A consumer brand sells floor-care products that contract makers build for it. It wants a robot vacuum and mop for families with mostly hard floors and a few rugs, who want dust and dried spills gone in one pass while they are out. The robot must find its way in unlit rooms, notice stairs, and keep wet cloth off carpet. Owners empty, rinse and clear it of hair by hand, without tools.

It takes the brand's standard battery pack (14.76 V, 4,800 mAh, 135 × 38 × 38 mm) and backs onto its existing docks. These have two charging fingers, 123 mm apart and 60 mm above the floor, at 20 V and 1 A. The larger dock also has a suction mouth for a central port 55 mm wide, from 15.5 to 43.5 mm above the floor.

The maker has a toolroom, moulding, machining, press and electronics lines, and the usual suppliers of castings, sintered parts, rubber, textiles, springs, motors and sensors.

| Target | Value |
|---|---|
| Yearly volume | 100,000 |
| Cost ex works, without dock | 85 euros at most |
| Height | 110 mm at most |
| Turns round between legs | 430 mm apart |
| Mass, dry | 4.2 kg at most |
| Suction at the fan | 10 kPa |
| Power at full suction | 67 W |
| Running time at lowest suction | 3.3 h |
| Water carried | 0.27 kg |
| Dust carried | 0.1 kg, in at least 200 ml |
| Mopped width | at least 230 mm |
| Travel speed | at least 0.25 m/s |
| Door bars crossed | 18 mm |
| Safety | IEC 60335-2-2; any laser class 1 |

## Design

**What the gap and the furniture allow**

The 430 mm gap settles the outline. A square-fronted body 341 mm wide reaches corners better, but its own corners lie hypot(170.5, 170.5) = 241 mm from the middle, so it needs 482 mm to turn. I choose a round body, 341 mm across, with its wheels on the centre line. A side brush reaches into the corners; its bristles reach 211 mm from the centre and bend where they touch.

To map in the dark I weigh a camera against a turning laser. The camera would save the turret, which stands 16 mm above the top panel, but it needs light. The turret brings the height to 98 mm, so I can afford it. A line laser behind the front window sees what lies below the turret's view.

**Keeping the weight where it works**

Full, the robot weighs 3.8 + 0.27 + 0.1 = 4.17 kg, or 41 N. Dried spills need scrubbing, which a dragged cloth doesn't do, so two 130 mm pads spin in opposite directions under the tail. The tank sits above their drives.

Water that far back would lift the caster when the pads are off. Its moment about the axle is 0.27 kg × 115 mm = 31 kg·mm. Two steel blocks of 28 × 22 × 26 mm beside the caster weigh 0.25 kg and give back 0.25 × 117 = 29 kg·mm. They are sawn bar with one tapped hole, which costs little. With the tank full to the brim and the discs off, I estimate the centre of mass only about 2 mm ahead of the axle, so this needs a test.

Lifting the pads over rugs would take another motor and linkage. The cost aim rules that out. An ultrasonic sensor finds carpet, and the robot stays off it while the pads are on. Rugs then keep their dust until a second run without pads, which misses the one pass asked for. Will the buyer accept that, or pay for a lift? The model has none, and its motor, linkage and cost would have to be worked out. The mop module's release waits for the answer. It also waits for a second carpet sensor: the only one sits 60 mm to the left, so a rug's edge can reach the right pad unseen. Six infrared sensors in the underside notice stairs.

**Wheels, and one set of gears for three drives**

Each wheel hangs on an arm, 62 mm behind its pivot, and can drop 62 × sin 28° = 29 mm. A 21 N spring acts at a lever of 33 mm, which gives 21 × 33 / 62 = 11 N at each tyre. The other 19 N lies on caster, pads and roller. If all of it dragged at a friction of 0.5, the wheels would have to push 9.5 N, or 0.17 N·m each. A 5 mN·m brushed motor through 56:1, less a tenth for each of three stages, gives 0.2 N·m. At 80 rpm the 70 mm tyre travels 0.29 m/s.

The two axle bushes span 16 mm and reach into the hub, so the tyre's middle lies over one of them and its load hardly bends the axle. The closed gearbox is itself the arm, in PA6-GF30.

Brushless gearmotors would last longer, but they don't suit the cost aim. I use moulded gears and repeat them: the side brush has the same ratio, folded into a triangle. One pinion serves three places and one cluster gear six.

**Getting the mop drive under the tank**

Between the mop floor and the roof over it I have 28.6 mm. The side brush's gearbox with its motor standing on it would need 38 mm. A flat motor lying down, with a brass worm and a 40-tooth wheel, fits in shells 22 mm high. At 45 % efficiency it gives 8.5 mN·m × 40 × 0.45 = 0.15 N·m. With about half of the 19 N on the pads, each carries 5 N at a mean radius of 45 mm, and needs 0.11 N·m. The price is heat, so the motors get windows in their shells.

A peristaltic pump doses 3 ml a minute, so a tankful lasts 90 minutes. A wick would be cheaper but would go on dripping at the dock.

**A short way for the air**

The roller head floats on a bar 48 mm ahead of the roller, 3 mm up or down, so that it follows rugs. A rubber bellows joins it to the bin. The filter stands at the bin's left end, and the fan draws through it and blows through foam to the left side wall. Grille bars leave 6 to 7 mm, less than a 12 mm test finger, when the bin is out. The emptying port behind the bin has a rubber flap, which the dock's suction opens.

**Making it at 100,000 a year**

Nearly everything with a shape is injection moulded. ABS serves for covers, bin and tank, and PC-ABS for chassis, wheel housings and roller head, which take knocks. Pinions and output gears are acetal, cluster gears nylon. This asks for about 1° of draft, 0.6° on tall ribs, and general walls of 2 mm. Windows under the snap barbs spare slides. The side walls' perforations all run along x, so one slide on each side forms them.

Axles and caster stem are cold headed, the worms turned. Motors, fan, pump, filter, sensors and rolling bearings are bought.

**Leads, assembly and service**

The main board lies partly over battery and roller bay, with sockets round its edge. Leads run over the roller bay and have loops at the wheel and roller pivots. Loudspeaker and carpet sensor get plugs with one empty way, so that they can't enter a neighbour's socket with another supply. The mop module connects through ten blades in sprung forks, which tolerate its play; butt contacts could part in it.

Modules are built on the bench. Floor sensors, caster, drives, fan, board, turret and roller head go into the chassis from above or below, then the top shell is lowered on, the bumper slid on, and battery and bottom cover fitted from below.

The owner lifts out the bin, pulls out the mop module after pressing a latch by 3 mm, peels off the pads, and unsnaps the roller guard. The caster pulls out by hand. So does the side brush, because a screw would keep owners from clearing hair off its hub without tools. Its steel stem sits in a hexagonal socket under a magnet, like those of the mop discs; its hold against a caught rug fringe is to be tested.

**Check against the brief**

- Yearly volume: moulding suits it; the capacity of moulds and lines is still to be planned.
- Cost: not costed. Shared gears, brushed motors, fixed pads and sawn weights serve it.
- Height: met, 98 mm.
- Turning: met. The pads reach hypot(66, 108) + 65 = 192 mm, a circle of 383 mm.
- Mass: not shown; 3.8 kg against 4.2 is an estimate, and the pieces must be weighed.
- Suction: the fan is rated at 10 kPa, but slows when the drives draw much, as under Power; to be tested in the robot.
- Power: to be tested. The fan takes 45 W and leaves 22 W. All drives at rated load together would draw 6 A, or 89 W, and miss it. So the controller slows the fan whenever the total would pass 67 W. With every drive at rated load that leaves it 67 − (89 − 45) = 23 W, so about 80 % of its speed and 6.4 kPa, a miss until the drives draw less. How well it then picks up dust is to be tested, and whether full suction fits without pads, when the mop motors rest.
- Running time: to be tested. The pack holds 71 Wh, so the mean draw must stay under 21 W. The pads alone take 2 × 0.11 N·m × 18.8 rad/s / 0.45 = 9 W at the motor shafts, some 15 W drawn, so mopping will likely miss it unless they turn slower.
- Water: not shown. About 13,850 mm² × 24.7 mm = 342 ml, less some 50 ml for latch well, lead chimneys and filler, leaves 292 ml brimful. A tank 2 mm lower would hold 269 ml, just short of the 270 asked, so the top stands only 1.4 mm under the deck. That leaves the deck's ribs there 0.8 mm high, and a hard press on the tail lands on the tank. The filler's collar hangs 1.8 mm below the ceiling, so a level fill traps up to 1.8 mm × 11,500 mm² = 21 ml of air and leaves 271 ml, with 1 ml to spare on an estimate. A groove in the collar must let that air out; what owners really get in is to be measured.
- Dust: met only in gross volume. 103 × 47 × 54 mm = 261 ml, less about 30 for inlet riser and lid, leaves 230 ml. Up to the riser's top there are 103 × 47 × 30.5 mm = 148 ml, less 23 ml for the riser itself. Level dust thus reaches it at 125 ml, so the riser must grow; how much of the bin then fills before dust falls back is to be tested.
- Mopped width: met, 262 mm, with a 2 mm gap between the pads.
- Speed: 0.29 m/s at 80 rpm, within the motors' rated speed. Pushing 9.5 N with 22 N on the tyres takes a grip of 0.43, so wet floors are to be tested.
- Door bars: to be tested. The bumper clears the floor by 23.7 mm and the underside ramps up behind it, but grip on the edge is unproven. The discs' upright edges also meet the bar; they need a sloping rim.
- Docks: met in size. Contacts lie 123 mm apart at 60.5 mm, and the port has the given outline. Backing on is to be tested.
- Battery: met. Its pocket is 137 × 40 mm at the mouth, with 0.5 mm to spare in height.
- Safety: the laser modules are class 1; approval to be tested.

Some weak spots stay open. A wedged wheel at 0.9 N·m puts 56 N on the last nylon pinion, about 63 MPa at the tooth root, so the controller cuts a jammed wheel within 0.2 s. That shortens the load but doesn't lower it, so how many jams the tooth survives is to be tested. Moist nylon yields near 45 MPa, so the wheel motors' 1.5 A limit must drop. Driving straight along a wall leaves 40 mm unmopped until the tail swings in. The disc edges stand outside the shell at the tail, where no bumper protects them. The turret cap has no switch, so a low shelf shows only indirectly, such as by rising wheel current. The discs need a soft rim and the cap a switch, neither yet drawn.

design.py (build123d, millimetres) builds the pieces and their assembly, and ends with product, the parts list, where each made piece names the folder of its shop programs. Its other words: bodies: what moves as one, the first standing still; joins: how the copies of a body hold; joints: a tree, each at 0 in the pose drawn; stops: copies that meet at the end of a range; couples: gears, screws, belts and cables; rolls: how it runs on the floor; springs: their two ends; cables: drawn only; order: each copy with the way it comes from, and how far; show: about six seconds of the product at work; along: threaded on before the wire is fixed; bends: pressed aside as the other moves; yearly: how many are made in a year; spec: the ratings, loads, sizes and flows of such a product; drives: what moves each axis; tools: tool points with their payload. Part 1 of 5:

FILE: design.py
"""Robot vacuum and mop: one roller, one side brush, two spinning pads, a laser turret. The nose points to -y, the robot's left is +x."""

import functools
import math

from build123d import *


# Mouldings and screws
WALL = 2
SKIN_WALL = 2.8
TAIL_WALL = 2.4
DRAFT = 1
RIB_DRAFT = 0.6  # tall ribs and deep cores
PLAY = 0.2
CRUSH, CRUSH_R, SEAT_PLAY = 0.15, 0.6, 0.1  # ribs in the seat of a bush or bearing
SHAFT_PRESS, JOURNAL_PLAY = 0.06, 0.15  # acetal on a motor's flatted shaft, and in a bush
PRESS = 0.99  # a hole in plastics, as a share of the pin that is pressed into it
RIDGE = 0.05  # of a grooved pin, as driven
MAGNET_D = 6
BOSS, PILOT, CLEAR = 6, 2.3, 3.2  # thread-forming screw 2.9
SMALL_BOSS, SMALL_PILOT, SMALL_CLEAR = 4.8, 1.7, 2.4  # thread-forming screw 2.2

# Outline; a bearing is an angle from the nose toward the robot's left
WIDTH, HEIGHT = 341, 98
SKIN_R, SKIN_Z, LEAN = 164.6, 80, 0.05  # the side wall's radius at one height, and its growth per mm downward
RIM_Z, RIM_R = 83, 159.5
DECK_LOW, DECK_TOP = 75, 78
PANEL_R, PANEL_LOW, PANEL_TOP = 155.5, 79, 82
SEAM_Y, SEAM = 28.5, 1
SHELL_Y, TAIL_Y, BAND_Z = -5.5, 88, 74
SKIRT_FRONT, SKIRT_REAR = 23, 16
VENT_D, VENT_Y, VENT_Z, VENT_PITCH, VENT_COLUMNS, VENT_ROWS = 2.5, 15, 32, 4.8, 13, 10

# Bumper
BUMPER_Y, BUMPER_TRAVEL = -11.5, 4
BUMPER_SWING, BUMPER_SIDE = 0.85, 2.8  # a knock on a flank swings it about the far peg; the room that its ends have to move in
STRIP_LOW, STRIP_TOP, STRIP_R, STRIP_BEARING = 30, 36, 167, 81.5
RETAINER_LOW, RETAINER_TOP, RETAINER_SEAT = 23.7, 25.7, 28.5
BUMPER_BOSS_R, BUMPER_BOSS_TOP, BUMPER_BEARINGS = 163.3, 36.8, (-80, -50, -22, 22, 50, 80)
GUIDE_X, GUIDE_Y, GUIDE_D = 70, -133, 6
BUFFER_BEARING, BUFFER_Z, BUFFER_R, BUFFER_D, BUFFER_H = 31, 44, 156, 12, 6  # they take up the last half of the travel
BUMPER_SPRING_X, BUMPER_SPRING_Z, BUMPER_SPRING_FRONT, BUMPER_SPRING_L, BUMPER_SPRING_D = 58, 44, -150, 16, 5
BEAM_X, BEAM_Y, BEAM_SEAT, BEAM_GAP = GUIDE_X, -127, 77, 1.5  # light-beam switches, and a flag's way to its beam
WINDOW_W, WINDOW_LOW, WINDOW_TOP, WINDOW_CORNER = 97, 37, 75.5, 11
PANE_W, PANE_TOP = 24, 60
SIDE_WINDOW_BEARING, SIDE_WINDOW_Z, SIDE_WINDOW_L, SIDE_WINDOW_H = -60, 56.5, 62, 19.5

# Top
BUTTON_D, BUTTON_FLANGE, BUTTON_LOW, BUTTONS = 17, 1.2, DECK_TOP - 0.3, [(-16, -107), (16, -107)]
PANEL_SCREWS, PANEL_BOSS_Z = [(-85, 22), (85, 22), (-70, -30), (70, -12), (-30, -142), (30, -142)], 74
HINGE_Y, HINGE_Z, HINGE_X, HINGE_T, HINGE_HUB, HINGE_PIN, HINGE_ARC, HINGE_W = 14, 76, 97, 5, 2.5, 4, 16.1, 8.5
LID_MAGNET_AT, CATCH_MAGNET_H = (110, 78.5), 2
SWITCH_AT, SWITCH_Z = (118, 51.5), 73
SPEAKER_AT, SPEAKER_D = (-116, 57), 28

# Chassis
PLATE_LOW, PLATE_TOP, PLATE_R = 26, 29, 162
TRAY_LOW, TRAY_TOP, TRAY_X, TRAY_Y = 16, 18, 102, 50
BULKHEAD_FRONT, BULKHEAD_REAR = 84.6, 87
FRONT_WALL_R, FRONT_WALL_BEARING = 155, 61
BAY_RIGHT, BAY_STEP, BAY_LEFT, BAY_FRONT, BAY_MID, BAY_REAR, BAY_TOP = -100.5, -58, 86, -57, -27, 29, 49
PACK_L, PACK_W, PACK_AT, PACK_LOW, PACK_ROOF = 135, 38, (17.5, -79), 14.5, 53
PACK_PLUG_AT, PACK_PLUG, PACK_LEAD_AT = (-62, -83), (10, 25), (-60, -65.5)
TOWERS, TOWER_TOP, TOWER_BORE = [(-50, -120), (81.5, -124), (-72, -45), (95.5, -14), (-142.5, 61), (142.5, 61)], 66, 6.6
COVER_LOW, COVER_R, COVER_FLAT_R, COVER_RIM, COVER_Y = 12, 156, 132, 23.4, -31
COVER_SCREWS, COVER_SEAT = [(-30, -109), (30, -109), (-70, -60), (96, -84)], 17
CLIFF_R, CLIFF_BEARINGS, REAR_CLIFF_AT, CLIFF_L, CLIFF_W, CLIFF_LOW = 147.5, (-56.5, -14, 14, 56.5), (125, 44.8), 10, 6, 21.5
CARPET_AT, CARPET_D, CARPET_LOW, SENSOR_FLANGE = (60, -116), 14, 14, 1.2
FRONT_SENSOR_W, FRONT_SENSOR_Z, FRONT_SENSOR_SCREWS = 80, 38, [(-30, -133), (30, -133)]
WALL_SENSOR_BEARING, WALL_SENSOR_LOW, WALL_SENSOR_H, WALL_SENSOR_NECK = -54, 51, 12, 14
RAIL_X, RAIL_FRONT, RAIL_REAR = 118, 70, 82
LINK_X, LINK_W, LINK_TOP, LINK_SCREW, PAD_BLOCK_SCREW = -108, 23, 39.5, (-108, 68), (-108, 102)  # contact blocks of the mop module
LINK_PITCH, LINK_ROWS, LINK_Z = 3.2, 4.2, 32.5
MUFFLER_Y, MUFFLER_X, MUFFLER_T, BAFFLE_X, TALL_RIB = 64, 121, 8, 134.3, 2.6  # the exhaust chamber's front wall, the foam across it, and the wall beyond
BIN_SENSOR_AT = (18.5, 22)
RIB, RIB_TOP = 1.6, 36
WEIGHT_AT, WEIGHT_BAR, WEIGHT_H = (30.2, -117.3), (28, 22, 1), 26  # a counterweight on each side of the caster, between the nose's ribs
WEIGHT_THREAD, WEIGHT_TAP_L, WEIGHT_DRILL, WEIGHT_DRILL_L = 3, 9, 2.5, 12

# Main board
BOARD_Z, BOARD_T = 59.5, 1.6
BOARD_OUTLINE = [(-44, -132), (60, -132), (96, -96), (96, -84), (70, -84), (70, -57), (86, -57), (86, 16), (40, 16), (40, -81), (-44, -81)]
BOARD_SCREWS = [(-30, -95), (0, -95), (81, -92), (45, -30), (81, -30), (45, 11), (81, 11)]
PACK_SOCKET_AT, PACK_SOCKET = (70, -68), (9.9, 12.6, 7.4)  # Micro-Fit 3.0, 2 x 3, right-angled: the middle of its mouth, and its size
SOCKETS = {  # what plugs in: ways, x, y, turn; loudspeaker and carpet sensor have one empty way, so that their plugs fit no neighbour
    "power switch": (2, 81.5, -42, 90), "left wheel": (8, 73, -45, 90), "left rear cliff": (4, 81.5, -16, 90), "bin sensor": (4, 81.5, -1, 90), "fan": (6, 63, 11.5, 0), "mop module": (10, 44.5, -8, 90), "roller": (4, 44.5, -50, 90),
    "laser": (6, 18, -85.5, 0), "loudspeaker": (3, 3, -85.5, 0), "side brush": (2, -8, -85.5, 0), "right wheel": (8, -25, -85.5, 0),
    "right rear cliff": (4, -30, -106, 0), "right cliff": (4, -39.5, -94, 90), "wall sensor": (4, -39.5, -108, 90), "right bumper": (4, -37, -127.5, 0), "right front cliff": (4, -23, -127.5, 0), "front sensor": (6, 0, -127.5, 0),
    "left front cliff": (4, 23, -127.5, 0), "carpet sensor": (5, 38, -127.5, 0), "left bumper": (4, 51, -127.5, 0), "left cliff": (4, 89.3, -87.5, 0)}
SOCKET_PITCH, SOCKET_H = 2, 8  # JST PH, mated

# Gears; depths are measured from the motor's plate into the case
MODULE, PRESSURE_ANGLE, SHIFT, BACKLASH = 0.7, 20, 0.3, 0.06
PINION_TEETH, WHEEL_TEETH = 12, 46
STAGE = MODULE * (PINION_TEETH + WHEEL_TEETH) / 2
GEAR_ROOM, CASE_WALL, GEAR_PLATE, CASE_DEPTH = 17.4, 1.6, 2.4, 14.5
CLUSTER_FACE, CLUSTER_L, CLUSTER_DEPTHS = 3.5, 9, (0.5, 5)
OUTPUT_DEPTH, OUTPUT_FACE = 9.8, 4.4
GEAR_PIN_D, GEAR_PIN_L, GEAR_PIN_DEPTHS = 2, 16, (-1.4, 0)
PINION_L, PINION_DEPTH, ROLLER_PINION_L = 4.2, 0.3, 5
CAN_D, CAN_BOSS, CAN_SCREW = 24.4, 6, 8.5  # motors 300, 320 and 370

# Drive wheels; places on the arm are (y, z) from the axle of the left wheel
TRACK, TYRE_D, TYRE_W, RIM_D, LUGS = 234, 70, 20, 61, 18
ARM_X, PIVOT, PIVOT_D, PIVOT_L = 130.4, (-62, 0), 4, 55
ARM_RISE, ARM_DROP = 1.5, 28  # on a level floor the arms hang in their springs, so that the rest of the weight lies on caster and pads
MOTOR_ANGLE, HORN, HORN_R, FLAG_R = 130, (-50, 33), 3.6, 2
ARM_SCREWS = [(19, -11), (-10.2, 21.2), (-55.5, -16)]
ARM_SHALLOW = 5.4
AXLE_D, AXLE_HEX, AXLE_HEAD, AXLE_SEAT, AXLE_END = 6, 8, 3.5, -19.4, 15.6
AXLE_NECK = 5.5  # knurled for the gear; slim enough to pass the bushes
WELL = [(90.5, -69.5), (140.5, -69.5), (140.5, -58), (149.5, -51), (149.5, 37.5), (105, 37.5), (105, -31.5), (90.5, -31.5)]
WELL_TOP, WELL_EARS, WELL_EAR_T = 72.5, [(112, -76.5), (112, 44.5), (143, 44.5)], 3.4
ANCHOR_Y, ANCHOR_D, ANCHOR_L, WHEEL_SPRING_X, WHEEL_SPRING_D, PEG_D, PEG_L = 22, 3, 50, 134, 6, 4, 8.7

# Caster
CASTER_Y, CASTER_TRAIL, CASTER_D, CASTER_W, CASTER_R = -124, 8, 22, 14, 21.5
CASTER_SKIRT, CASTER_ROOF, CASTER_SEAT, CASTER_TOP, CASTER_JOURNAL_D = 19, 23, 43, 55, 8
STEM_D, STEM_NECK, STEM_GRIP, STEM_HEAD_D = 5, 4.5, 9, 5.8

# Side brush
BRUSH_AT, BRUSH_R, BRUSH_ARMS, BRUSH_ANGLE, BRUSH_ARM_R = (-94.5, -93.5), 78, 3, 136, 36
BRUSH_TRAIN_ANGLE, BRUSH_SCREWS = -42, [(37.3, -8), (-20.7, 0), (20.5, -33.6)]
BRUSH_LID_Z = PLATE_TOP + GEAR_PLATE + CASE_DEPTH
JOURNAL_D, JOURNAL_HEX, BRUSH_TOP, BRUSH_STEM_LOW, BRUSH_STEM_TOP = 8, 6.5, 11.5, 5, 19.5
BRUSH_JOURNAL_D, BRUSH_NECK, BRUSH_PLAY = 10, 17.4, 0.06  # at the upper bush
BRUSH_RELIEF = 1  # the output wheel stays under the first cluster's pinion when the floor lifts the brush

# Roller
ROLLER_D, ROLLER_L, ROLLER_LEFT, SLEEVE_D, CORE_D = 40, 160, 69.5, 26, 23
HOOD_R, HOOD_LOW, HOOD_RIGHT, HOOD_LEFT = 21.5, 6.5, -95, 70
FLOAT_Y, FLOAT_STOP_Y, FLOAT_BAR, FLOAT_ARMS, FLOAT = -48, -33, 4.4, (-45, 15), 3.5
THROAT_X, THROAT_Z, THROAT_W, THROAT_H = -25, 33, 50, 12.5
BELLOWS_NOTCH, BELLOWS_FLANGE = THROAT_W + 14, (THROAT_W + 20, 2 * (THROAT_Z - TRAY_TOP))
CATCHES = [(-52, -1), (23, -1), (-72, 1), (45, 1)]  # x, and the side of the hood
ROLLER_PINION_TEETH, ROLLER_TEETH, ROLLER_TRAIN_ANGLE = 20, 40, 166.7
ROLLER_CASE_X, ROLLER_CASE_DEPTH, ROLLER_CASE_SCREWS = 72.2, 10.3, [(13.2, -13.2), (-8, 21.6), (-49.5, -2.5)]

# Bin and fan
BIN_RIGHT, BIN_LEFT, BIN_FRONT, BIN_REAR, BIN_LOW, BIN_TOP, BIN_WALL = -93, 29, 32.5, 83.5, 18, 74, 1.5
BIN_HOOK_W, BIN_LEDGE, FILTER_X, FILTER_T, FILTER_SEAL = 16, 1.3, 12, 13, 2
BIN_HOOK_L, BIN_HOOK_T, BIN_TAB_L, BIN_TAB_OUT, FILTER_FOLDS, FILTER_MAGNET_Z = 19, 1.4, 5, 1.6, 40, 63
BIN_RIBS_X, BIN_RIBS_Y, BIN_RIB_TOP = (-75, 21), (41, 75), 30
OUTLET_Y, OUTLET_Z, OUTLET_W, OUTLET_H = 58, 28.5, 38, 14
FAN_AT, FAN_LOW, FAN_INLET_D, FAN_D = (66, 53), 40, 36, 62
DUCT_X, DUCT_ROOF, DUCT_TOP, DUCT_SCREWS = 30.5, 35.6, 39, [(94, 42), (95, 75)]

# Laser turret
TURRET_Y, CAP_R, CAP_FOOT_R, CAP_HOLE, CAP_WINDOW_LOW, CAP_WINDOW_TOP, CAP_POST = -43, 35, 36.7, 74.4, 81.3, 90, 5.5
DRUM_D, DRUM_TOP, EYES, EYE_Z = 57.5, 95, [(-9, 5), (9, 7)], 86
LASER_LOW, LASER_TOP, LASER_EAR, LASER_MOTOR_X = 66.5, 68.3, 29.5, -50
BELT_Z, BELT_D, BIG_PULLEY, SMALL_PULLEY = 72.3, 1.5, 60, 10
BEARING_Z, PLATTER_TOP, DRUM_SCREW_X = 69.5, 78.3, 22.5
CODE_R, CODE_T, CODE_LOW, CODE_TEETH, GATE, GATE_TOP = 21.8, 1.2, 71, 12, (4.4, 6.6), 74.2  # the rotor's code ring and its light gate

# Mop module
FLOOR_LOW, FLOOR_TOP, WELD_Z, TANK_TOP, TONGUE_Y = 13, 15.5, 46.5, 73.6, 48
PAD_X, PAD_Y, PAD_D, PAD_T, PAD_HOLE, DISC_D, DISC_LOW = 66, 108, 130, 4, 32, 127, 5
PORT_W, PORT_TOP, PORT_Y, EMPTY_W, EMPTY_H, EMPTY_Z = 55, 43.5, 152, 26, 17, 29.5
EMPTY_Y, EMPTY_SEAL, EMPTY_SEAL_T = 86, (34, 26, 3), 4  # the duct's inner end, and its gasket on the bin
LATCH_W, LATCH_LOW, LATCH_TRAVEL, LATCH_Y, LATCH_POST_Y, LATCH_POST_TOP = 49, 56, 3, 146, 138.5, 64
LATCH_RAIL_Y, LATCH_RAIL_T, LATCH_TOOTH_Y = LATCH_Y + 2.75, 2.35, 160.45  # the rails' fronts and the teeth's backs hold the module against its gaskets
CONTACT_BEARING, CONTACT_Z, BEZEL_L, BEZEL_W, CONTACT_L, CONTACT_W, CONTACT_T, CONTACT_LEG = 158.3, 60.5, 26, 18, 16, 8, 0.4, 4
FILL_AT, FILL_D = (103, 110), 13  # on the side away from the contact blocks
MOP_Z, MOP_TURN, MOP_TEETH, WORM_D, WORM_L, MOP_MOTOR_X = 30, 10, 40, 6, 11, -16.5
WORM_Y, WORM_LEAD = MODULE * MOP_TEETH / 2 + WORM_D / 2, math.pi * MODULE
MOP_EARS, MOP_SHELL, MOP_HEX = [(20.5, -1), (-22, -1), (-6, 29)], 11, 5
FLOOR_SCREWS, FLOOR_SEAT = [(side * x, y) for side in (1, -1) for x, y in ((28, 100), (74, 140), (127, 96.5))], 35
NOZZLE_AT, DRIP_R, PUMP_AT, PUMP_D, PUMP_SCREW = (90, 122), 28, (104, 99), 15, (114, 108)
SPIGOT_D, HOSE_D, OUTLET_D = 2.6, 3, 3.2  # silicone hose 2 x 3; the tank's outlet plugs into the pump
BEACON_AT, BEACON_SEAT = (37, 148.7), 23.5  # the dock's receivers look through the tail's clear wall

# Worked out from the above
AXLE_Z, ROLLER_Z = TYRE_D / 2, ROLLER_D / 2
BIN_LEAN = math.tan(math.radians(RIB_DRAFT))
GUIDE_PEGS = [(-GUIDE_X, GUIDE_Y), (GUIDE_X, GUIDE_Y)]


def skin(z):
    """The side wall's radius at a height."""
    return SKIN_R + (SKIN_Z - z) * LEAN


def polar(r, angle, centre=(0, 0)):
    return centre[0] + r * math.cos(math.radians(angle)), centre[1] + r * math.sin(math.radians(angle))


def bearing(r, angle):
    return polar(r, angle - 90)


def turned(point, angle, centre=(0, 0)):
    x, y = point[0] - centre[0], point[1] - centre[1]
    return polar(math.hypot(x, y), math.degrees(math.atan2(y, x)) + angle, centre)


def moved(points, by):
    return [(x + by[0], y + by[1]) for x, y in points]


def both(points):
    """Places on the left, and their mirror images on the right."""
    return [(side * x, y) for side in (1, -1) for x, y in points]


# Sketches
def rect(x0, x1, y0, y1, r=0):
    with BuildSketch() as outline:
        with Locations(((x0 + x1) / 2, (y0 + y1) / 2)):
            RectangleRounded(abs(x1 - x0), abs(y1 - y0), r) if r else Rectangle(abs(x1 - x0), abs(y1 - y0))
    return outline.sketch


def frame(at, length, width, r=0):
    return rect(at[0] - length / 2, at[0] + length / 2, at[1] - width / 2, at[1] + width / 2, r)


def discs(points, d):
    with BuildSketch() as outline:
        with Locations(*points):
            Circle(d / 2)
    return outline.sketch


def ring(outer, inner, at=(0, 0)):
    return discs([at], outer) - discs([at], inner)


def oval(length, width):
    with BuildSketch() as outline:
        SlotOverall(length, width)
    return outline.sketch


def hexagon(flats):
    with BuildSketch() as outline:
        RegularPolygon(flats / 2, 6, major_radius=False)
    return outline.sketch


def flatted(d, less=0):
    """A motor's shaft with its flat, or the bore for it."""
    return discs(ORIGIN, d - less) & rect(-d, d / 4 - less / 2, -d, d)


def figure(*points, r=0, grow=0):
    """A closed outline; a point marked "arc" is the middle of an arc between its neighbours."""
    runs = [run for run in zip(points, points[1:] + points[:1], points[2:] + points[:2]) if len(run[0]) == 2]
    edges = [Edge.make_three_point_arc(a, b[:2], c) if len(b) == 3 else Edge.make_line(a, b) for a, b, c in runs]
    with BuildSketch() as outline:
        make_face(edges)
        if grow:
            offset(amount=grow, kind=Kind.INTERSECTION)
        if r:
            fillet(outline.vertices(), r)
    return outline.sketch


def wrap(*circles):
    """The outline that a band takes round circles (centre, radius), listed counter-clockwise."""
    leave = [math.degrees(math.atan2(b[1] - a[1], b[0] - a[0]) - math.acos((ra - rb) / math.dist(a, b))) for (a, ra), (b, rb) in zip(circles, circles[1:] + circles[:1])]
    points = []
    for k, (centre, r) in enumerate(circles):
        middle = leave[k - 1] + (leave[k] - leave[k - 1]) % 360 / 2
        points += [polar(r, leave[k - 1], centre), (*polar(r, middle, centre), "arc"), polar(r, leave[k], centre)]
    return figure(*points)


def sector(inner, outer, start, end):
    """Part of a ring between two bearings."""
    middle = (start + end) / 2
    return figure(bearing(outer, start), (*bearing(outer, middle), "arc"), bearing(outer, end), bearing(inner, end), (*bearing(inner, middle), "arc"), bearing(inner, start))


def teeth(count, shift=0):
    """Involute spur teeth, the first on +x."""
    pressure, pitch_r = math.radians(PRESSURE_ANGLE), MODULE * count / 2
    base, tip, root = pitch_r * math.cos(pressure), pitch_r + MODULE * (1 + shift), pitch_r - MODULE * (1.25 - shift)
    involute = lambda angle: math.tan(angle) - angle
    half = lambda r: math.degrees((math.pi / 2 + 2 * shift * math.tan(pressure) - BACKLASH / MODULE) / count + involute(pressure) - involute(math.acos(min(base / r, 1))))
    start = max(base, root)
    flank = [(root,)] * (root < base) + [(start,), ((start + tip) / 2, "arc"), (tip,)]
    return figure(*[(*polar(r, 360 * k / count + side * half(r)), *kind) for k in range(count) for side in (-1, 1) for r, *kind in flank[::-side]])


# Features, for use inside BuildPart
def drafted(outline, z0, z1, draft=DRAFT, plane=Plane.XY):
    """The outline at z0, drawn to z1 and narrowing on the way."""
    way, solids = Vector(0, 0, z1 - z0), []
    for face in outline.faces():
        prism = Solid.extrude(face.moved(Location((0, 0, z0))), way)
        if draft:
            prism = prism.draft([side for side in prism.faces() if abs(side.normal_at().Z) < 0.5], Plane((0, 0, z0), z_dir=way), draft)
        solids.append(prism.moved(plane.location))
    return solids


def pad(outline, z0, z1, draft=DRAFT, plane=Plane.XY, mode=Mode.ADD):
    add(drafted(outline, z0, z1, draft, plane), mode=mode)


def pocket(outline, mouth, floor, draft=DRAFT, plane=Plane.XY):
    pad(outline, mouth, floor, draft, plane, Mode.SUBTRACT)


def bosses(points, d, root, tip, draft=DRAFT):
    """Round bosses, d across at the tip."""
    pad(discs(points, d), tip, root, -draft)


def holes(points, d, z0, z1, plane=Plane.XY):
    pocket(discs(points, d), z0, z1, 0, plane)


def pilots(points, d, mouth, floor):
    """Deep holes for thread-forming screws, d across at half their depth."""
    pocket(discs(points, d + abs(mouth - floor) * math.tan(math.radians(RIB_DRAFT))), mouth, floor, RIB_DRAFT)


def press_seat(d, root, mouth, spigot=False, taper=0):
    """A bore or spigot on z that clears a bush or bearing, and grips it with six crush ribs. Only in a large bore do they taper."""
    side = 1 if spigot else -1
    body, ribs = discs(ORIGIN, d - 2 * side * SEAT_PLAY), discs([polar(d / 2 + side * (CRUSH - CRUSH_R), 60 * k + 30) for k in range(6)], 2 * CRUSH_R)
    if spigot:
        pad(body, root, mouth, RIB_DRAFT)
        pad(ribs, root, mouth, taper)
    else:
        pocket(body, root, mouth, -RIB_DRAFT - taper)
        pad(ribs, root, mouth, taper)
        lead_in(ORIGIN, d - 2 * CRUSH, mouth, math.copysign(0.5, root - mouth))


def lead_in(points, d, mouth, depth, plane=Plane.XY):
    pocket(discs(points, d + 2 * abs(depth)), mouth, mouth + depth, 45, plane)


def revolved(*profile, arc=360, start=0):
    """An (r, z) profile turned about z."""
    face = figure(*profile).face().moved(Plane.XZ.location).rotate(Axis.Z, start)
    return Solid.revolve(face, arc, Axis.Z)


def spin(*profile, arc=360, start=0, mode=Mode.ADD):
    add(revolved(*profile, arc=arc, start=start), mode=mode)


def skin_body(inset, z0, z1):
    """All that lies within the side wall, less an inset."""
    return revolved((0, z0), (skin(z0) - inset, z0), (skin(z1) - inset, z1), (0, z1), start=-90)


def facing(angle, z=0):
    """An upright plane through the body's axis that looks out along a bearing."""
    return Plane((0, 0, z), x_dir=(*polar(1, angle), 0), z_dir=(*bearing(1, angle), 0))


def mirrored(piece):
    with BuildPart() as other:
        mirror(piece, about=Plane.YZ)
    return other.part


SIDE, FRONT = Plane.YZ, Plane.XZ  # sketches in (y, z), drawn toward +x; sketches in (x, z), drawn toward -y
ORIGIN = [(0, 0)]


# ---------------------------------------------------------------- Chassis and bottom cover
BUMPER_BOSSES = [bearing(BUMPER_BOSS_R, angle) for angle in BUMPER_BEARINGS]
BAY = [(BAY_RIGHT, BAY_MID), (BAY_STEP, BAY_MID), (BAY_STEP, BAY_FRONT), (BAY_LEFT, BAY_FRONT), (BAY_LEFT, BAY_REAR), (BAY_RIGHT, BAY_REAR)]
LASER_EARS = [(x * LASER_EAR, y * LASER_EAR) for y in (-1, 1) for x in (-1, 1)]
FLOAT_RIBS = (FLOAT_ARMS[0] + 3, FLOAT_ARMS[1] - 3)
FLOAT_RISE = (FLOAT_STOP_Y - FLOAT_Y) * math.sin(math.radians(FLOAT))
ROLLER_LEAD_HOLE = (24, -50)
CLIFFS = [(bearing(CLIFF_R, angle), angle) for angle in CLIFF_BEARINGS] + [(at, 0) for at in both([REAR_CLIFF_AT])]  # place and turn: ahead of tyres and caster, and behind the tyres
FAN_MOUTH_X, FAN_MOUTH_Y, SCROLL_LOW, SCROLL_TOP, FAN_TOP = 37, 21.5, 13, 28.5, 32.9
EXHAUST_X = FAN_AT[0] + FAN_MOUTH_X


def cliff_outlines(grow, cliffs=CLIFFS):
    return Sketch() + [frame((0, 0), CLIFF_L + 2 * grow, CLIFF_W + 2 * grow).moved(Location((*at, 0), (0, 0, turn))) for at, turn in cliffs]


def tray_outline(inset):
    sides = discs([(0, BUMPER_TRAVEL)], 2 * (PLATE_R - 2 - inset)) & rect(-WIDTH, WIDTH, TRAY_Y + inset, BULKHEAD_FRONT if inset else BULKHEAD_REAR)
    return sides + rect(-TRAY_X + inset, TRAY_X - inset, BAY_REAR + inset, TRAY_Y + 10)


def rail_windows():
    return drafted(Sketch() + [rect(side * (RAIL_X - 4), side * (RAIL_X + 0.3), RAIL_FRONT, RAIL_REAR) for side in (1, -1)], FLOOR_LOW - PLAY, TRAY_TOP, -DRAFT)


def chassis_notches():
    """Openings in upright walls, each formed from one side: bellows, emptying duct, contact block."""
    return [*drafted(frame((THROAT_X, BAY_REAR + 1), BELLOWS_NOTCH, 4.4), BAY_TOP + WALL, 20, RIB_DRAFT),
            *drafted(frame((0, BULKHEAD_REAR), EMPTY_SEAL[0] + 4, 10.6), TRAY_LOW, PORT_TOP + 0.5),
            *drafted(frame((LINK_X, BULKHEAD_REAR), LINK_W + 1.2, 6.4), TRAY_LOW, LINK_TOP + 0.4)]


def bumper_ways():
    """Room in the plate's edge for the bumper's screw bosses, pushed straight back or aside."""
    straight = [wrap(((x, y - 4), 4), ((x, y + BUMPER_TRAVEL), 4)) for x, y in BUMPER_BOSSES]
    return Sketch() + straight + [wrap(((x, y - 2), 3.9), ((x - x * BUMPER_SIDE / BUMPER_BOSS_R, y + BUMPER_TRAVEL + 1), 4.2)) for x, y in BUMPER_BOSSES]


def stem_bore():
    """Passes the head of the caster's stem, up to the lips of the fingers."""
    wide, lip = STEM_HEAD_D / 2 + 0.1, CASTER_TOP - 2
    return revolved((0, CASTER_SEAT), (wide + 0.1, CASTER_SEAT), (wide, lip - 1), ((STEM_D + PLAY) / 2 + 0.02, lip), ((STEM_D + PLAY) / 2, CASTER_TOP), (0, CASTER_TOP), start=45).moved(Location((0, CASTER_Y, 0)))


def wedge(face, wall, plane):
    """A rib's section, drawn right across: it leans as the bin does, and slopes back into the wall at its top."""
    lean = math.copysign((BIN_RIB_TOP - TRAY_TOP) * BIN_LEAN, wall - face)
    return drafted(figure((face, TRAY_TOP), (face + lean, BIN_RIB_TOP), (wall, BIN_RIB_TOP + 8), (wall, TRAY_TOP)), -WIDTH, WIDTH, 0, plane)[0]


def make_chassis():
    bay_roof, pack_roof = BAY_TOP + WALL, PACK_ROOF + WALL
    pack = frame(PACK_AT, PACK_L + 2, PACK_W + 2, 2)
    pack_wall = frame(PACK_AT, PACK_L + 2 + 2 * WALL, PACK_W + 2 + 2 * WALL, 4)
    tray_towers = [p for p in TOWERS if p[1] > TRAY_Y]
    plate_towers = [p for p in TOWERS if p[1] < TRAY_Y]
    spring_end = BUMPER_SPRING_FRONT + BUMPER_SPRING_L
    with BuildPart() as chassis:
        # main plate, set back at the nose by the bumper's travel
        plate = discs([(0, BUMPER_TRAVEL)], 2 * PLATE_R) & rect(-WIDTH, WIDTH, -WIDTH, BULKHEAD_REAR)
        pad(plate - bumper_ways() - figure(*WELL, r=1) - figure(*both(WELL)[len(WELL):], r=1), PLATE_LOW, PLATE_TOP, 0)
        # sunk tray for bin and fan, roller bay, battery pocket
        pad(tray_outline(0) + figure(*BAY, grow=WALL), PLATE_LOW, TRAY_LOW)
        pad(pack_wall, PLATE_LOW, TRAY_TOP + 2)
        pad(figure(*BAY, grow=WALL, r=2.6), PLATE_TOP, bay_roof)
        pad(pack_wall, PLATE_TOP, pack_roof)
        pocket(tray_outline(WALL), PLATE_TOP, TRAY_TOP)
        pocket(figure(*BAY, r=1), TRAY_LOW, BAY_TOP, RIB_DRAFT)
        pocket(pack, TRAY_TOP + 2, PACK_ROOF, RIB_DRAFT)
        # front wall, bulkhead and the bin well's side
        pad(sector(FRONT_WALL_R - 2.4, FRONT_WALL_R, -FRONT_WALL_BEARING, FRONT_WALL_BEARING), PLATE_TOP, DECK_LOW, RIB_DRAFT)
        pad(rect(-136.5, 136.5, BULKHEAD_FRONT, BULKHEAD_REAR), PLATE_TOP, DECK_LOW, RIB_DRAFT)
        pad(rect(BIN_RIGHT - 3, BIN_RIGHT - 0.4, BAY_REAR + 1, BULKHEAD_FRONT + 1.4) - rect(BIN_RIGHT - 4, BIN_RIGHT, BAY_REAR, BAY_REAR + 1.01), TRAY_TOP, bay_roof - 1, RIB_DRAFT)
        # ribs that wedge the bin against bellows and outlet gasket, and the sill that backs the gasket
        foot = (BIN_TOP - TRAY_TOP) * BIN_LEAN - 0.1
        for x in BIN_RIBS_X:
            add(wedge(BIN_REAR - foot, BULKHEAD_FRONT + 1, SIDE) & drafted(frame((x, BIN_REAR), 2, 10), TRAY_TOP, DECK_LOW, RIB_DRAFT)[0])
        for y in BIN_RIBS_Y:
            add(wedge(BIN_RIGHT + foot, BIN_RIGHT - 1.4, FRONT) & drafted(frame((BIN_RIGHT, y), 10, 2), TRAY_TOP, DECK_LOW, RIB_DRAFT)[0])
        pad(frame((DUCT_X + 1, OUTLET_Y), WALL, OUTLET_W - 0.6), TRAY_TOP, OUTLET_Z - OUTLET_H / 2, RIB_DRAFT)
        # ribs across the nose and over the roller bay
        ribs = [frame((x, -129), RIB, 59) for x in (-48, -15, 15, 48, 72)] + [frame((28, -105), 152, RIB), frame((107, -90), 41, RIB)]
        pad((Sketch() + ribs) & discs(ORIGIN, 2 * FRONT_WALL_R - 2), PLATE_TOP, RIB_TOP, RIB_DRAFT)
        ribs = [rect(-90, 34, y - 1.1, y + 1.1) for y in (2, 22)] + [rect(x - 1.1, x + 1.1, 2, 22) for x in (-88.9, -48, -7, 32.9)]
        pad(Sketch() + ribs, bay_roof, DECK_LOW - 11, RIB_DRAFT)
        bosses([BIN_SENSOR_AT], SMALL_BOSS, bay_roof, DECK_LOW - 11)
        pilots([BIN_SENSOR_AT], SMALL_PILOT, DECK_LOW - 11, bay_roof + 5)
        # exhaust chamber: the fan's jet spreads in it, crosses the foam, and leaves by the left perforations
        half, last, tower = TALL_RIB / 2, MUFFLER_X + MUFFLER_T, TOWERS[-1]
        knee = (BAFFLE_X, tower[1] - tower[0] + BAFFLE_X)
        pad(rect(EXHAUST_X - TALL_RIB, EXHAUST_X, MUFFLER_Y, BULKHEAD_FRONT + 1.2), TRAY_TOP, FAN_LOW + SCROLL_LOW - 0.3, RIB_DRAFT)
        walls = rect(EXHAUST_X - TALL_RIB - 0.1, BAFFLE_X, MUFFLER_Y - half, MUFFLER_Y + half) + rect(BAFFLE_X - half, BAFFLE_X + half, WELL[4][1] + WALL + 0.2, knee[1] + 1.5)
        for x in (MUFFLER_X - TALL_RIB, last):
            walls += [rect(x, x + TALL_RIB, MUFFLER_Y, MUFFLER_Y + 4), rect(x, x + TALL_RIB, BULKHEAD_FRONT - 2.6, BULKHEAD_FRONT + 1.8)]
        add([wall - drafted(rect(0, WIDTH, 0, TRAY_Y + 1), TRAY_LOW, PLATE_LOW + 1, 0)[0] for wall in drafted(walls, TRAY_TOP, DECK_LOW, RIB_DRAFT)])
        for root in (knee, (BAFFLE_X - 2, MUFFLER_Y)):  # webs close the way to the screw tower
            pad(wrap((root, half - 0.1), (tower, half - 0.1)), TRAY_TOP, TOWER_TOP - WALL - 1, RIB_DRAFT)
        # flat seats of the bumper's buffers; keepers at the ends of the wheel arms' pivot pins, where the battery's wall isn't one
        for side in (1, -1):
            pad(rect(-BUFFER_D / 2 - 1, BUFFER_D / 2 + 1, -BUFFER_R, 1.6 - FRONT_WALL_R).rotate(Axis.Z, side * BUFFER_BEARING), PLATE_TOP, BUFFER_Z + BUFFER_D / 2 + 1, RIB_DRAFT)
        keepers = both([(WELL[1][0] + WALL + 1.8, PIVOT[0] - 1.5)]) + [(WALL + 1.6 - WELL[0][0], PIVOT[0] - 1.5)]
        pad(Sketch() + [frame(at, WALL, 5) for at in keepers], PLATE_TOP, AXLE_Z + PIVOT[1] + PIVOT_D / 2 + 1)
        # notches for front sensor, wall sensor, bumper flags and springs
        pocket(frame((0, -FRONT_WALL_R), FRONT_SENSOR_W + 3, 20), DECK_LOW, FRONT_SENSOR_Z - 1)
        pocket(frame((0, -FRONT_WALL_R), WALL_SENSOR_NECK + 0.9, 8).rotate(Axis.Z, WALL_SENSOR_BEARING), DECK_LOW, WALL_SENSOR_LOW, RIB_DRAFT)
        for x, y in both([(BEAM_X, BEAM_Y)]):
            pocket(frame((x, y - 10), 6, 12), DECK_LOW, 65)
        for x, y in both([(BUMPER_SPRING_X, spring_end)]):
            pad(rect(x - 5, x + 5, y - 13, y + 2) & discs(ORIGIN, 2 * FRONT_WALL_R - 2), PLATE_TOP, BUMPER_SPRING_Z + 4, RIB_DRAFT)
            pocket(rect(x - 4.2, x + 4.2, y - 13, y - 5), DECK_LOW, BUMPER_SPRING_Z + 4)
            pocket(rect(x - 3, x + 3, y - 13, y + 0.04), BUMPER_SPRING_Z + 4, BUMPER_SPRING_Z - BUMPER_SPRING_D / 2 - 0.2, RIB_DRAFT)
            pocket(rect(x - 3.2, x + 3.2, y - 6.3, y + 0.2), PLATE_LOW, BUMPER_SPRING_Z - BUMPER_SPRING_D / 2 - 2.2, RIB_DRAFT)
        bosses(GUIDE_PEGS, GUIDE_D, PLATE_LOW, RETAINER_LOW)
        # towers for the top shell's screws
        bosses(plate_towers, TOWER_BORE + 3.4, PLATE_TOP, TOWER_TOP, RIB_DRAFT)
        bosses(tray_towers, TOWER_BORE + 3.4, TRAY_TOP, TOWER_TOP, RIB_DRAFT)
        pocket(discs(TOWERS, TOWER_BORE), TOWER_TOP - WALL, TRAY_LOW - 1, -RIB_DRAFT)
        holes(TOWERS, CLEAR, TOWER_TOP - WALL, TOWER_TOP)
        # caster socket: the fork's journal turns in it, and four fingers catch the stem's head, so that it pulls out by hand
        caster, finger_root = [(0, CASTER_Y)], CASTER_SEAT + WALL
        bosses(caster, CASTER_JOURNAL_D + 4.4, PLATE_TOP, finger_root)
        bosses(caster, STEM_D + 4, finger_root, CASTER_TOP)
        pocket(discs(caster, CASTER_JOURNAL_D + 0.7), PLATE_LOW, CASTER_SEAT, RIB_DRAFT)
        add(stem_bore(), mode=Mode.SUBTRACT)
        pocket(frame(caster[0], 1.6, STEM_D + 6) + frame(caster[0], STEM_D + 6, 1.6), CASTER_TOP, finger_root)
        # saddles and upper stops of the roller head's float
        for x in FLOAT_RIBS:
            pad(rect(x - 1.3, x + 1.3, BAY_FRONT - 1, FLOAT_STOP_Y + 3), BAY_TOP, ROLLER_Z + FLOAT_BAR / 2 + FLOAT_RISE, RIB_DRAFT)
            pad(rect(x - 1, x + 1, BAY_FRONT - 0.6, FLOAT_Y + 6), ROLLER_Z + FLOAT_BAR / 2 + FLOAT_RISE, TRAY_LOW + 2, RIB_DRAFT)
            pocket(frame((x, FLOAT_Y), 4, FLOAT_BAR + 0.4), TRAY_LOW + 2, ROLLER_Z + FLOAT_BAR / 2 + 0.1)
        # rails for the mop module's tongue
        for side in (1, -1):
            pad(rect(side * (RAIL_X - 3.8), side * (RAIL_X + 2.3), RAIL_FRONT + 0.2, RAIL_REAR - 0.2), TRAY_LOW, FLOOR_LOW - PLAY - WALL)
        add(rail_windows() + chassis_notches(), mode=Mode.SUBTRACT)
        # screw bosses
        ears, lasers = both(WELL_EARS), moved(LASER_EARS, (0, TURRET_Y))
        bosses(ears, BOSS, PLATE_LOW, 22.8)
        bosses(COVER_SCREWS, BOSS, PLATE_LOW, COVER_SEAT)
        bosses(FRONT_SENSOR_SCREWS, BOSS, PLATE_TOP, FRONT_SENSOR_Z)
        bosses(DUCT_SCREWS + [LINK_SCREW], BOSS, TRAY_TOP, PLATE_LOW)
        holes(ears + COVER_SCREWS, PILOT, COVER_SEAT, PLATE_TOP)
        holes(FRONT_SENSOR_SCREWS, PILOT, FRONT_SENSOR_Z, PLATE_TOP - 0.5)
        holes(DUCT_SCREWS + [LINK_SCREW], PILOT, PLATE_LOW, TRAY_TOP - 0.5)
        for points, roof in ((lasers[:2], pack_roof), (lasers[2:], bay_roof)):
            bosses(points, BOSS, roof, LASER_LOW)
            pilots(points, PILOT, LASER_LOW, roof)
        for points, roof in ((BOARD_SCREWS[:3], pack_roof), (BOARD_SCREWS[3:], bay_roof)):
            bosses(points, SMALL_BOSS, roof, BOARD_Z)
            pilots(points, SMALL_PILOT, BOARD_Z, roof - 1)
        holes(both([WEIGHT_AT]), CLEAR, PLATE_LOW, PLATE_TOP)
        # side brush drive; seats into which the floor sensors snap from above; ways that pass the battery's and the roller's plugs
        holes([BRUSH_AT], BRUSH_NECK + 0.8, PLATE_LOW, PLATE_TOP)
        holes(moved(BRUSH_SCREWS[:2], BRUSH_AT), SMALL_CLEAR, PLATE_LOW, PLATE_TOP)
        pocket(cliff_outlines(0.1) + discs([CARPET_AT], CARPET_D + PLAY), PLATE_LOW, PLATE_TOP, 0)
        pocket(frame(PACK_LEAD_AT, 12, 12, 1.5), PLATE_LOW, PLATE_TOP, 0)
        pocket(frame(ROLLER_LEAD_HOLE, 12, 7, 2), BAY_TOP, bay_roof, 0)
    return chassis.part


def make_bottom_cover():
    floor_top = PACK_LOW
    with BuildPart() as cover:
        spin((0, COVER_LOW), (COVER_FLAT_R, COVER_LOW), (COVER_R, COVER_RIM - 1), (COVER_R, COVER_RIM), (COVER_R - 3.6, COVER_RIM), (COVER_FLAT_R - 0.5, floor_top), (0, floor_top), start=90)
        outline = figure((-COVER_R, -COVER_R - 1), (COVER_R, -COVER_R - 1), (COVER_R, WELL[0][1] - 1), (BAY_LEFT + 2, WELL[0][1] - 1), (BAY_LEFT + 2, BAY_FRONT), (HOOD_LEFT - 1.5, BAY_FRONT),
                         (HOOD_LEFT - 1.5, COVER_Y), (-TRAY_X, COVER_Y), (-TRAY_X, WELL[0][1] - 1), (-COVER_R, WELL[0][1] - 1))
        pad(outline, COVER_LOW, COVER_RIM, 0, mode=Mode.INTERSECT)
        # a collar round the caster; wide windows for the floor sensors
        bowl = revolved((0, COVER_LOW + 1), (COVER_FLAT_R, COVER_LOW + 1), (COVER_R, COVER_RIM), (0, COVER_RIM), start=90)
        add(drafted(discs([(0, CASTER_Y)], 2 * CASTER_R + 5.4), COVER_LOW, CASTER_SKIRT + 0.5)[0] & bowl)
        pocket(discs([(0, CASTER_Y)], 2 * CASTER_R + 2), COVER_LOW, COVER_RIM, -DRAFT)
        pocket(cliff_outlines(1.2, CLIFFS[:4]) + discs([CARPET_AT], CARPET_D + 2.4), COVER_LOW, COVER_RIM, -DRAFT)
        pocket(discs([BRUSH_AT], 16.6), COVER_LOW, COVER_RIM, -DRAFT)
        # ribs under the roller head's pivot and stop bars
        for x in (FLOAT_RIBS[0] + 4, FLOAT_RIBS[1] - 4):
            pad(frame((x, FLOAT_Y), 1.4, 8), floor_top, ROLLER_Z - FLOAT_BAR / 2 - 0.1)
            pad(frame((x, FLOAT_STOP_Y - 0.4), 1.4, 4), floor_top, ROLLER_Z - FLOAT_BAR / 2 - FLOAT_RISE)
        cradle = lambda grow: frame(PACK_PLUG_AT, PACK_PLUG[0] + grow, PACK_PLUG[1] + grow)  # for the battery's plug
        pad(cradle(4) - cradle(0.6), floor_top, floor_top + 3)
        bosses(COVER_SCREWS, 10, floor_top, COVER_SEAT)
        pocket(discs(COVER_SCREWS, 6.6), COVER_LOW, COVER_SEAT - WALL)
        holes(COVER_SCREWS, CLEAR, COVER_LOW, COVER_SEAT)
    return cover.part


def make_counterweight():
    """The pair keeps the caster down when it vacuums with a full tank and without its mop discs."""
    with BuildPart() as weight:
        pad(frame((0, 0), *WEIGHT_BAR), 0, WEIGHT_H, 0)
        holes(ORIGIN, WEIGHT_DRILL, 0, WEIGHT_DRILL_L)
        holes(ORIGIN, WEIGHT_THREAD, 0, WEIGHT_TAP_L)
        lead_in(ORIGIN, WEIGHT_THREAD, 0, 0.3)
    return weight.part

# ---------------------------------------------------------------- Top shell, panels and buttons
RIM = [(skin(RIM_Z - 1.6), RIM_Z - 1.6), (skin(RIM_Z - 1.6) - 0.5, RIM_Z - 0.45, "arc"), (skin(RIM_Z - 1.6) - 1.6, RIM_Z), (RIM_R + 2.7, RIM_Z), (RIM_R + 0.1, RIM_Z - 3)]
VENTS = [(VENT_Y + VENT_PITCH * (column + row % 2 / 2), VENT_Z + row * VENT_PITCH * math.sqrt(3) / 2) for row in range(VENT_ROWS) for column in range(VENT_COLUMNS - row % 2)]
LID_OPEN = 90 - DRAFT + math.degrees(math.atan2(PANEL_LOW - HINGE_Z, SEAM_Y - HINGE_Y) - math.asin(HINGE_HUB / math.hypot(PANEL_LOW - HINGE_Z, SEAM_Y - HINGE_Y)))
HINGE_HEEL = polar(HINGE_ARC + HINGE_W, -110, (HINGE_Y, HINGE_Z))
HINGE_SEATS = both([(HINGE_X - 2.6, HINGE_Y)])


def vent_pins():
    """The perforations run along x, through the side wall only."""
    inner = lambda y, z: math.sqrt((skin(z) - SKIN_WALL) ** 2 - y * y) - 1.2
    return [Solid.make_cylinder(VENT_D / 2, 6, Plane((side * inner(y, z), y, z), z_dir=(side, 0, 0))) for side in (1, -1) for y, z in VENTS]


def shell_front():
    """What is cut from the side wall ahead of the seam with the bumper."""
    return [drafted(rect(-WIDTH, WIDTH, -WIDTH, SHELL_Y - 0.3), DECK_TOP, end, -RIB_DRAFT)[0] for end in (SKIRT_REAR, RIM_Z)]


def make_top_shell():
    inner = lambda z: (skin(z) - SKIN_WALL, z)
    groove = RIM_R + 1.2
    with BuildPart() as shell:
        # side wall and rim of the rear half, cut away over the mop module
        spin((skin(SKIRT_REAR), SKIRT_REAR), *RIM, (RIM_R, DECK_TOP), (RIM_R - 3, DECK_TOP), (RIM_R - 3, DECK_LOW), (groove, DECK_LOW), (groove + 0.5, DECK_TOP + 1.4), inner(DECK_TOP + 1.4), inner(SKIRT_REAR), start=-90)
        add(shell_front(), mode=Mode.SUBTRACT)
        pocket(rect(-WIDTH, WIDTH, TAIL_Y - 1.4, WIDTH), SKIRT_REAR, BAND_Z, RIB_DRAFT)
        pocket(figure((SHELL_Y - 5, SKIRT_REAR - 1), (SHELL_Y - 5, SKIRT_FRONT + 0.7), (25, 19, "arc"), (TAIL_Y - 10, SKIRT_REAR + 0.2), (TAIL_Y, SKIRT_REAR + 0.2), (TAIL_Y, SKIRT_REAR - 1)), -WIDTH, WIDTH, 0, SIDE)
        # deck; its front edge lies under the bumper's lip when that is pushed in
        pad(discs(ORIGIN, 2 * RIM_R - 2) & rect(-WIDTH, WIDTH, SHELL_Y, WIDTH), DECK_LOW, DECK_TOP, 0)
        pad(discs([(0, BUMPER_TRAVEL)], 2 * PLATE_R - 3.2) & rect(1.8 - RIM_R, RIM_R - 1.8, -WIDTH, SHELL_Y + 2), DECK_LOW, DECK_TOP, 0)
        holes([(0, TURRET_Y)], CAP_HOLE, DECK_LOW, DECK_TOP)
        holes(BUTTONS, BUTTON_D, DECK_LOW, DECK_TOP)
        holes(BUTTONS, BUTTON_D + 2 * BUTTON_FLANGE + 1, BUTTON_LOW - 0.6, DECK_TOP)
        for at in both([(BEAM_X, BEAM_Y)]):
            pocket(frame(at, 9.8, 6.2), DECK_LOW, DECK_TOP, 0)
            pocket(frame(at, 13, 9), DECK_TOP, BEAM_SEAT, 0)
        for at in both([DROP_SWITCH]):
            pocket(frame(at, 14, 10), DECK_LOW, DECK_LOW + 1.2, 0)
        # bin well
        pocket(rect(BIN_RIGHT - 0.6, BIN_LEFT + 0.6, BIN_FRONT - 0.6, BIN_REAR + 0.6, 3), DECK_LOW, DECK_TOP, -10)
        pad(rect(BIN_RIGHT - 2.8, BIN_LEFT, BIN_FRONT - 2.8, BIN_FRONT - 0.8) + rect(BIN_RIGHT - 2.8, BIN_RIGHT - 0.8, BIN_FRONT - 2, BIN_REAR), DECK_LOW, BAY_TOP + WALL + 0.5, RIB_DRAFT)
        pocket(rect(BIN_RIGHT - 3.6 - BIN_TAB_OUT, BIN_LEFT + 3.6 + BIN_TAB_OUT, OUTLET_Y - BIN_HOOK_W / 2 - 2.4, OUTLET_Y + BIN_HOOK_W / 2 + 2.4), DECK_LOW, DECK_TOP, -10)
        pocket(frame((BIN_RIGHT, OUTLET_Y), 7.2, BIN_HOOK_W + 4.8), DECK_LOW, BAY_TOP, -RIB_DRAFT)
        # a tab closes the bay's notch, and its step keeps the bellows' flange down; a rib closes the exhaust chamber over the fan's mouth
        flange_top = THROAT_Z + BELLOWS_FLANGE[1] / 2
        pad(rect(THROAT_X - BELLOWS_NOTCH / 2 + 0.3, THROAT_X + BELLOWS_NOTCH / 2 - 0.3, BAY_REAR + 0.2, BIN_FRONT - 0.6), DECK_LOW, flange_top + 0.1, RIB_DRAFT)
        pad(frame((THROAT_X, BAY_REAR + 1.25), THROAT_W + 10, 1.4), flange_top + 0.1, flange_top - 1.7, 0)
        pad(rect(EXHAUST_X - WALL, EXHAUST_X, MUFFLER_Y + 1, BULKHEAD_FRONT + 0.2), DECK_LOW, FAN_LOW + SCROLL_TOP + 0.3)
        holes(both([LID_MAGNET_AT]), MAGNET_D + 0.1, DECK_TOP, DECK_TOP - CATCH_MAGNET_H)
        # stiffening ribs over the mop module, and the tab that keeps the wall sensor down
        for x in (-100, -60, -34, 34, 60, 100):
            pad(rect(x - 0.7, x + 0.7, BULKHEAD_REAR + 0.5, math.sqrt((RIM_R - 2) ** 2 - x * x)), DECK_LOW, BAND_Z + 0.2)
        for at in both([(20.5, 157.6)]):  # notches into which the latch's teeth rise behind the band
            pocket(frame(at, 5.4, 5.2), DECK_LOW, DECK_LOW + 1.8)
        pad(frame((0, -FRONT_WALL_R + 4), 10, 1.6).rotate(Axis.Z, WALL_SENSOR_BEARING), DECK_LOW, WALL_SENSOR_LOW + WALL_SENSOR_H + 0.1)
        # bosses for the chassis's screws, cups for the front panel's
        bosses(TOWERS, BOSS, DECK_LOW, TOWER_TOP)
        holes(TOWERS, PILOT, TOWER_TOP, DECK_LOW)
        bosses(PANEL_SCREWS, SMALL_BOSS + 4, DECK_LOW, PANEL_BOSS_Z - WALL)
        pocket(discs(PANEL_SCREWS, SMALL_BOSS + 0.3), PANEL_BOSS_Z, DECK_TOP, -2)
        holes(PANEL_SCREWS, SMALL_CLEAR, PANEL_BOSS_Z - WALL, PANEL_BOSS_Z)
        # cradles and slots for the lid's hinge arms
        for (x, y), side in zip(HINGE_SEATS, (1, -1)):
            pad(rect(x - side * 3.6, side * (HINGE_X - 0.3), y - 4.2, y + 4.2), DECK_LOW, HINGE_Z - 4.2)
            pocket(rect(x - side * 1.8, side * HINGE_X, y - HINGE_PIN / 2 - 0.15, y + HINGE_PIN / 2 + 0.15), DECK_TOP, HINGE_Z - HINGE_PIN / 2 - 0.1)
            pocket(rect(side * (HINGE_X - 0.3), side * (HINGE_X + HINGE_T + 0.5), HINGE_HEEL[0] - 0.7, y + HINGE_ARC + HINGE_W + 1), DECK_LOW, DECK_TOP, 0)
        # well for the power switch; seat and grille for the loudspeaker
        pad(frame(SWITCH_AT, 28, 22, 3), DECK_LOW, SWITCH_Z - WALL)
        pocket(frame(SWITCH_AT, 24, 18, 1.5), DECK_TOP, SWITCH_Z)
        pocket(frame(SWITCH_AT, 19.2, 13), SWITCH_Z, SWITCH_Z - WALL, 0)
        pad(ring(SPEAKER_D + 3.2, SPEAKER_D + 0.3, SPEAKER_AT), DECK_LOW, DECK_LOW - 2.5)
        holes([SPEAKER_AT] + [polar(r, 360 * k / n, SPEAKER_AT) for r, n in ((4.8, 6), (9.6, 12)) for k in range(n)], 3, DECK_LOW, DECK_TOP)
        add(vent_pins(), mode=Mode.SUBTRACT)
    return shell.part


def top_disc(front, rear):
    """A share of the round top, with its rolled edge, and a rim that stands on the deck."""
    spin((0, PANEL_LOW), (PANEL_R - 1.9, PANEL_LOW), (PANEL_R - 1.8, DECK_TOP), (PANEL_R, DECK_TOP), (PANEL_R - 0.1, PANEL_TOP - 2), (PANEL_R - 0.7, PANEL_TOP - 0.6, "arc"), (PANEL_R - 2.1, PANEL_TOP), (0, PANEL_TOP))
    pad(rect(-WIDTH, WIDTH, front, rear), DECK_TOP, PANEL_TOP, DRAFT, mode=Mode.INTERSECT)


def make_front_panel():
    with BuildPart() as panel:
        top_disc(-WIDTH, SEAM_Y + 0.03)
        for x, front in both([(50, -140), (85, -118), (125, -82)]):
            pad(rect(x - 0.6, x + 0.6, front, SEAM_Y - 3), PANEL_LOW, DECK_TOP)
        for y, half in ((-90, 85), (5, 125)):
            pad(rect(-half, half, y - 0.6, y + 0.6), PANEL_LOW, DECK_TOP)
        for at in HINGE_SEATS:
            pad(frame(at, 1.4, 3), PANEL_LOW, HINGE_Z + HINGE_PIN / 2 + 0.1)
        bosses(PANEL_SCREWS, SMALL_BOSS, PANEL_LOW, PANEL_BOSS_Z)
        holes(PANEL_SCREWS, SMALL_PILOT, PANEL_BOSS_Z, PANEL_LOW + 0.3)
        holes([(0, TURRET_Y)], CAP_HOLE, PANEL_LOW, PANEL_TOP)
        holes(BUTTONS, BUTTON_D + 0.5, PANEL_LOW, PANEL_TOP)
        lead_in(BUTTONS, BUTTON_D + 0.5, PANEL_TOP, -0.3)
    return panel.part


def hinge_slabs():
    """The two slabs from which the lid's hinge arms are cut."""
    return [drafted(rect(side * HINGE_X, side * (HINGE_X + HINGE_T), HINGE_HEEL[0] - 1, HINGE_Y + HINGE_ARC + HINGE_W + 2), PANEL_LOW, HINGE_Z - HINGE_ARC - HINGE_W - 2, RIB_DRAFT)[0] for side in (1, -1)]


def make_lid():
    axis, outer, lean = (HINGE_Y, HINGE_Z), HINGE_ARC + HINGE_W, math.tan(math.radians(DRAFT))
    heel = math.degrees(math.asin((HINGE_HUB + HINGE_ARC * lean) / HINGE_ARC)) - 90
    gooseneck = figure(polar(HINGE_HUB, DRAFT, axis), (HINGE_Y, HINGE_Z + HINGE_HUB, "arc"), (HINGE_Y - HINGE_HUB, HINGE_Z), HINGE_HEEL, (*polar(outer, -45, axis), "arc"), (HINGE_Y + outer, HINGE_Z),
                       (HINGE_Y + outer + 0.1, PANEL_LOW), (HINGE_Y + HINGE_ARC + 0.1, PANEL_LOW), (HINGE_Y + HINGE_ARC, HINGE_Z), (*polar(HINGE_ARC, -45, axis), "arc"), polar(HINGE_ARC, heel, axis))
    with BuildPart() as lid:
        top_disc(SEAM_Y + SEAM, WIDTH)
        for x, rear in ((-60, 138), (0, 150), (60, 138)):
            pad(rect(x - 0.6, x + 0.6, BIN_REAR + 4, rear), PANEL_LOW, DECK_TOP)
        pad(rect(-122, 122, BIN_REAR + 3, BIN_REAR + 4.2), PANEL_LOW, DECK_TOP)
        add([slab & drafted(gooseneck, -WIDTH, WIDTH, 0, SIDE)[0] for slab in hinge_slabs()])
        for side in (1, -1):
            pad(discs([axis], HINGE_PIN), side * (HINGE_X + 1), side * (HINGE_X - 4), 0, SIDE)
            pocket(rect(side * HINGE_X, side * (HINGE_X + HINGE_T), SEAM_Y, HINGE_Y + HINGE_ARC + 0.1), PANEL_LOW, PANEL_TOP, 0)
        pocket(frame((0, PANEL_R), 24, 8), DECK_TOP, PANEL_LOW, 20)  # nail grip
        bosses(both([LID_MAGNET_AT]), MAGNET_D + 3, PANEL_LOW, DECK_TOP + PLAY)
        holes(both([LID_MAGNET_AT]), MAGNET_D + 0.1, DECK_TOP + PLAY, DECK_TOP + PLAY + CATCH_MAGNET_H)
    return lid.part


KEY_Z = BOARD_Z + BOARD_T
KEY_H, KEY_HEAD, KEY_TRAVEL, KEY_LEGS = 7.3, 2.4, 0.25, (3.25, 2.25)  # tactile switch 6 x 6


def make_button():
    """Stands on its switch; the flange is trapped under the front panel, and lands on the deck if it is pressed hard."""
    r, ceiling = BUTTON_D / 2, PANEL_TOP - 1.7
    with BuildPart() as button:
        spin((0, PANEL_TOP + 0.1), (r - 0.4, PANEL_TOP + 0.1), (r - 0.1, PANEL_TOP - 0.2), (r, PANEL_LOW - 0.3), (r + BUTTON_FLANGE, PANEL_LOW - 0.3), (r + BUTTON_FLANGE, BUTTON_LOW), (r - 1.3, BUTTON_LOW), (r - 1.4, ceiling), (0, ceiling))
        pad(frame((0, 0), 5, 1.3) + frame((0, 0), 1.3, 5), ceiling, KEY_Z + KEY_H, RIB_DRAFT)
    return button.part


# ---------------------------------------------------------------- Bumper
FLARE_Z = 46
BUMPER_FACE = [(STRIP_R + 1.8, STRIP_TOP), (STRIP_R + 1.78, WINDOW_LOW), (skin(41) + 0.75, 41, "arc"), (skin(FLARE_Z), FLARE_Z)]


def window_outline(grow=0):
    half, low, top, r = WINDOW_W / 2 + grow, WINDOW_LOW - min(grow, 0), WINDOW_TOP + grow, WINDOW_CORNER + grow
    return rect(-half, half, low - 2 * r, top, r) & rect(-WIDTH, WIDTH, low, top + 1)


def side_outline(grow):
    """Drawn along x, in such a way that both ends are round on the wall."""
    half, r = math.degrees(math.asin(SIDE_WINDOW_L / 2 / skin(SIDE_WINDOW_Z))), SIDE_WINDOW_H / 2
    with BuildSketch() as outline:
        ends = []
        for side in (1, -1):
            angle = SIDE_WINDOW_BEARING + side * (half - math.degrees(r / skin(SIDE_WINDOW_Z)))
            ends.append(bearing(skin(SIDE_WINDOW_Z), angle)[1])
            with Locations((ends[-1], SIDE_WINDOW_Z)):
                Ellipse(r * abs(math.sin(math.radians(angle))) + grow, r + grow)
        add(rect(*ends, SIDE_WINDOW_Z - r - grow, SIDE_WINDOW_Z + r + grow))
    return outline.sketch


def side_opening(grow=0):
    return drafted(side_outline(grow), -100, -WIDTH, 0, SIDE)[0]
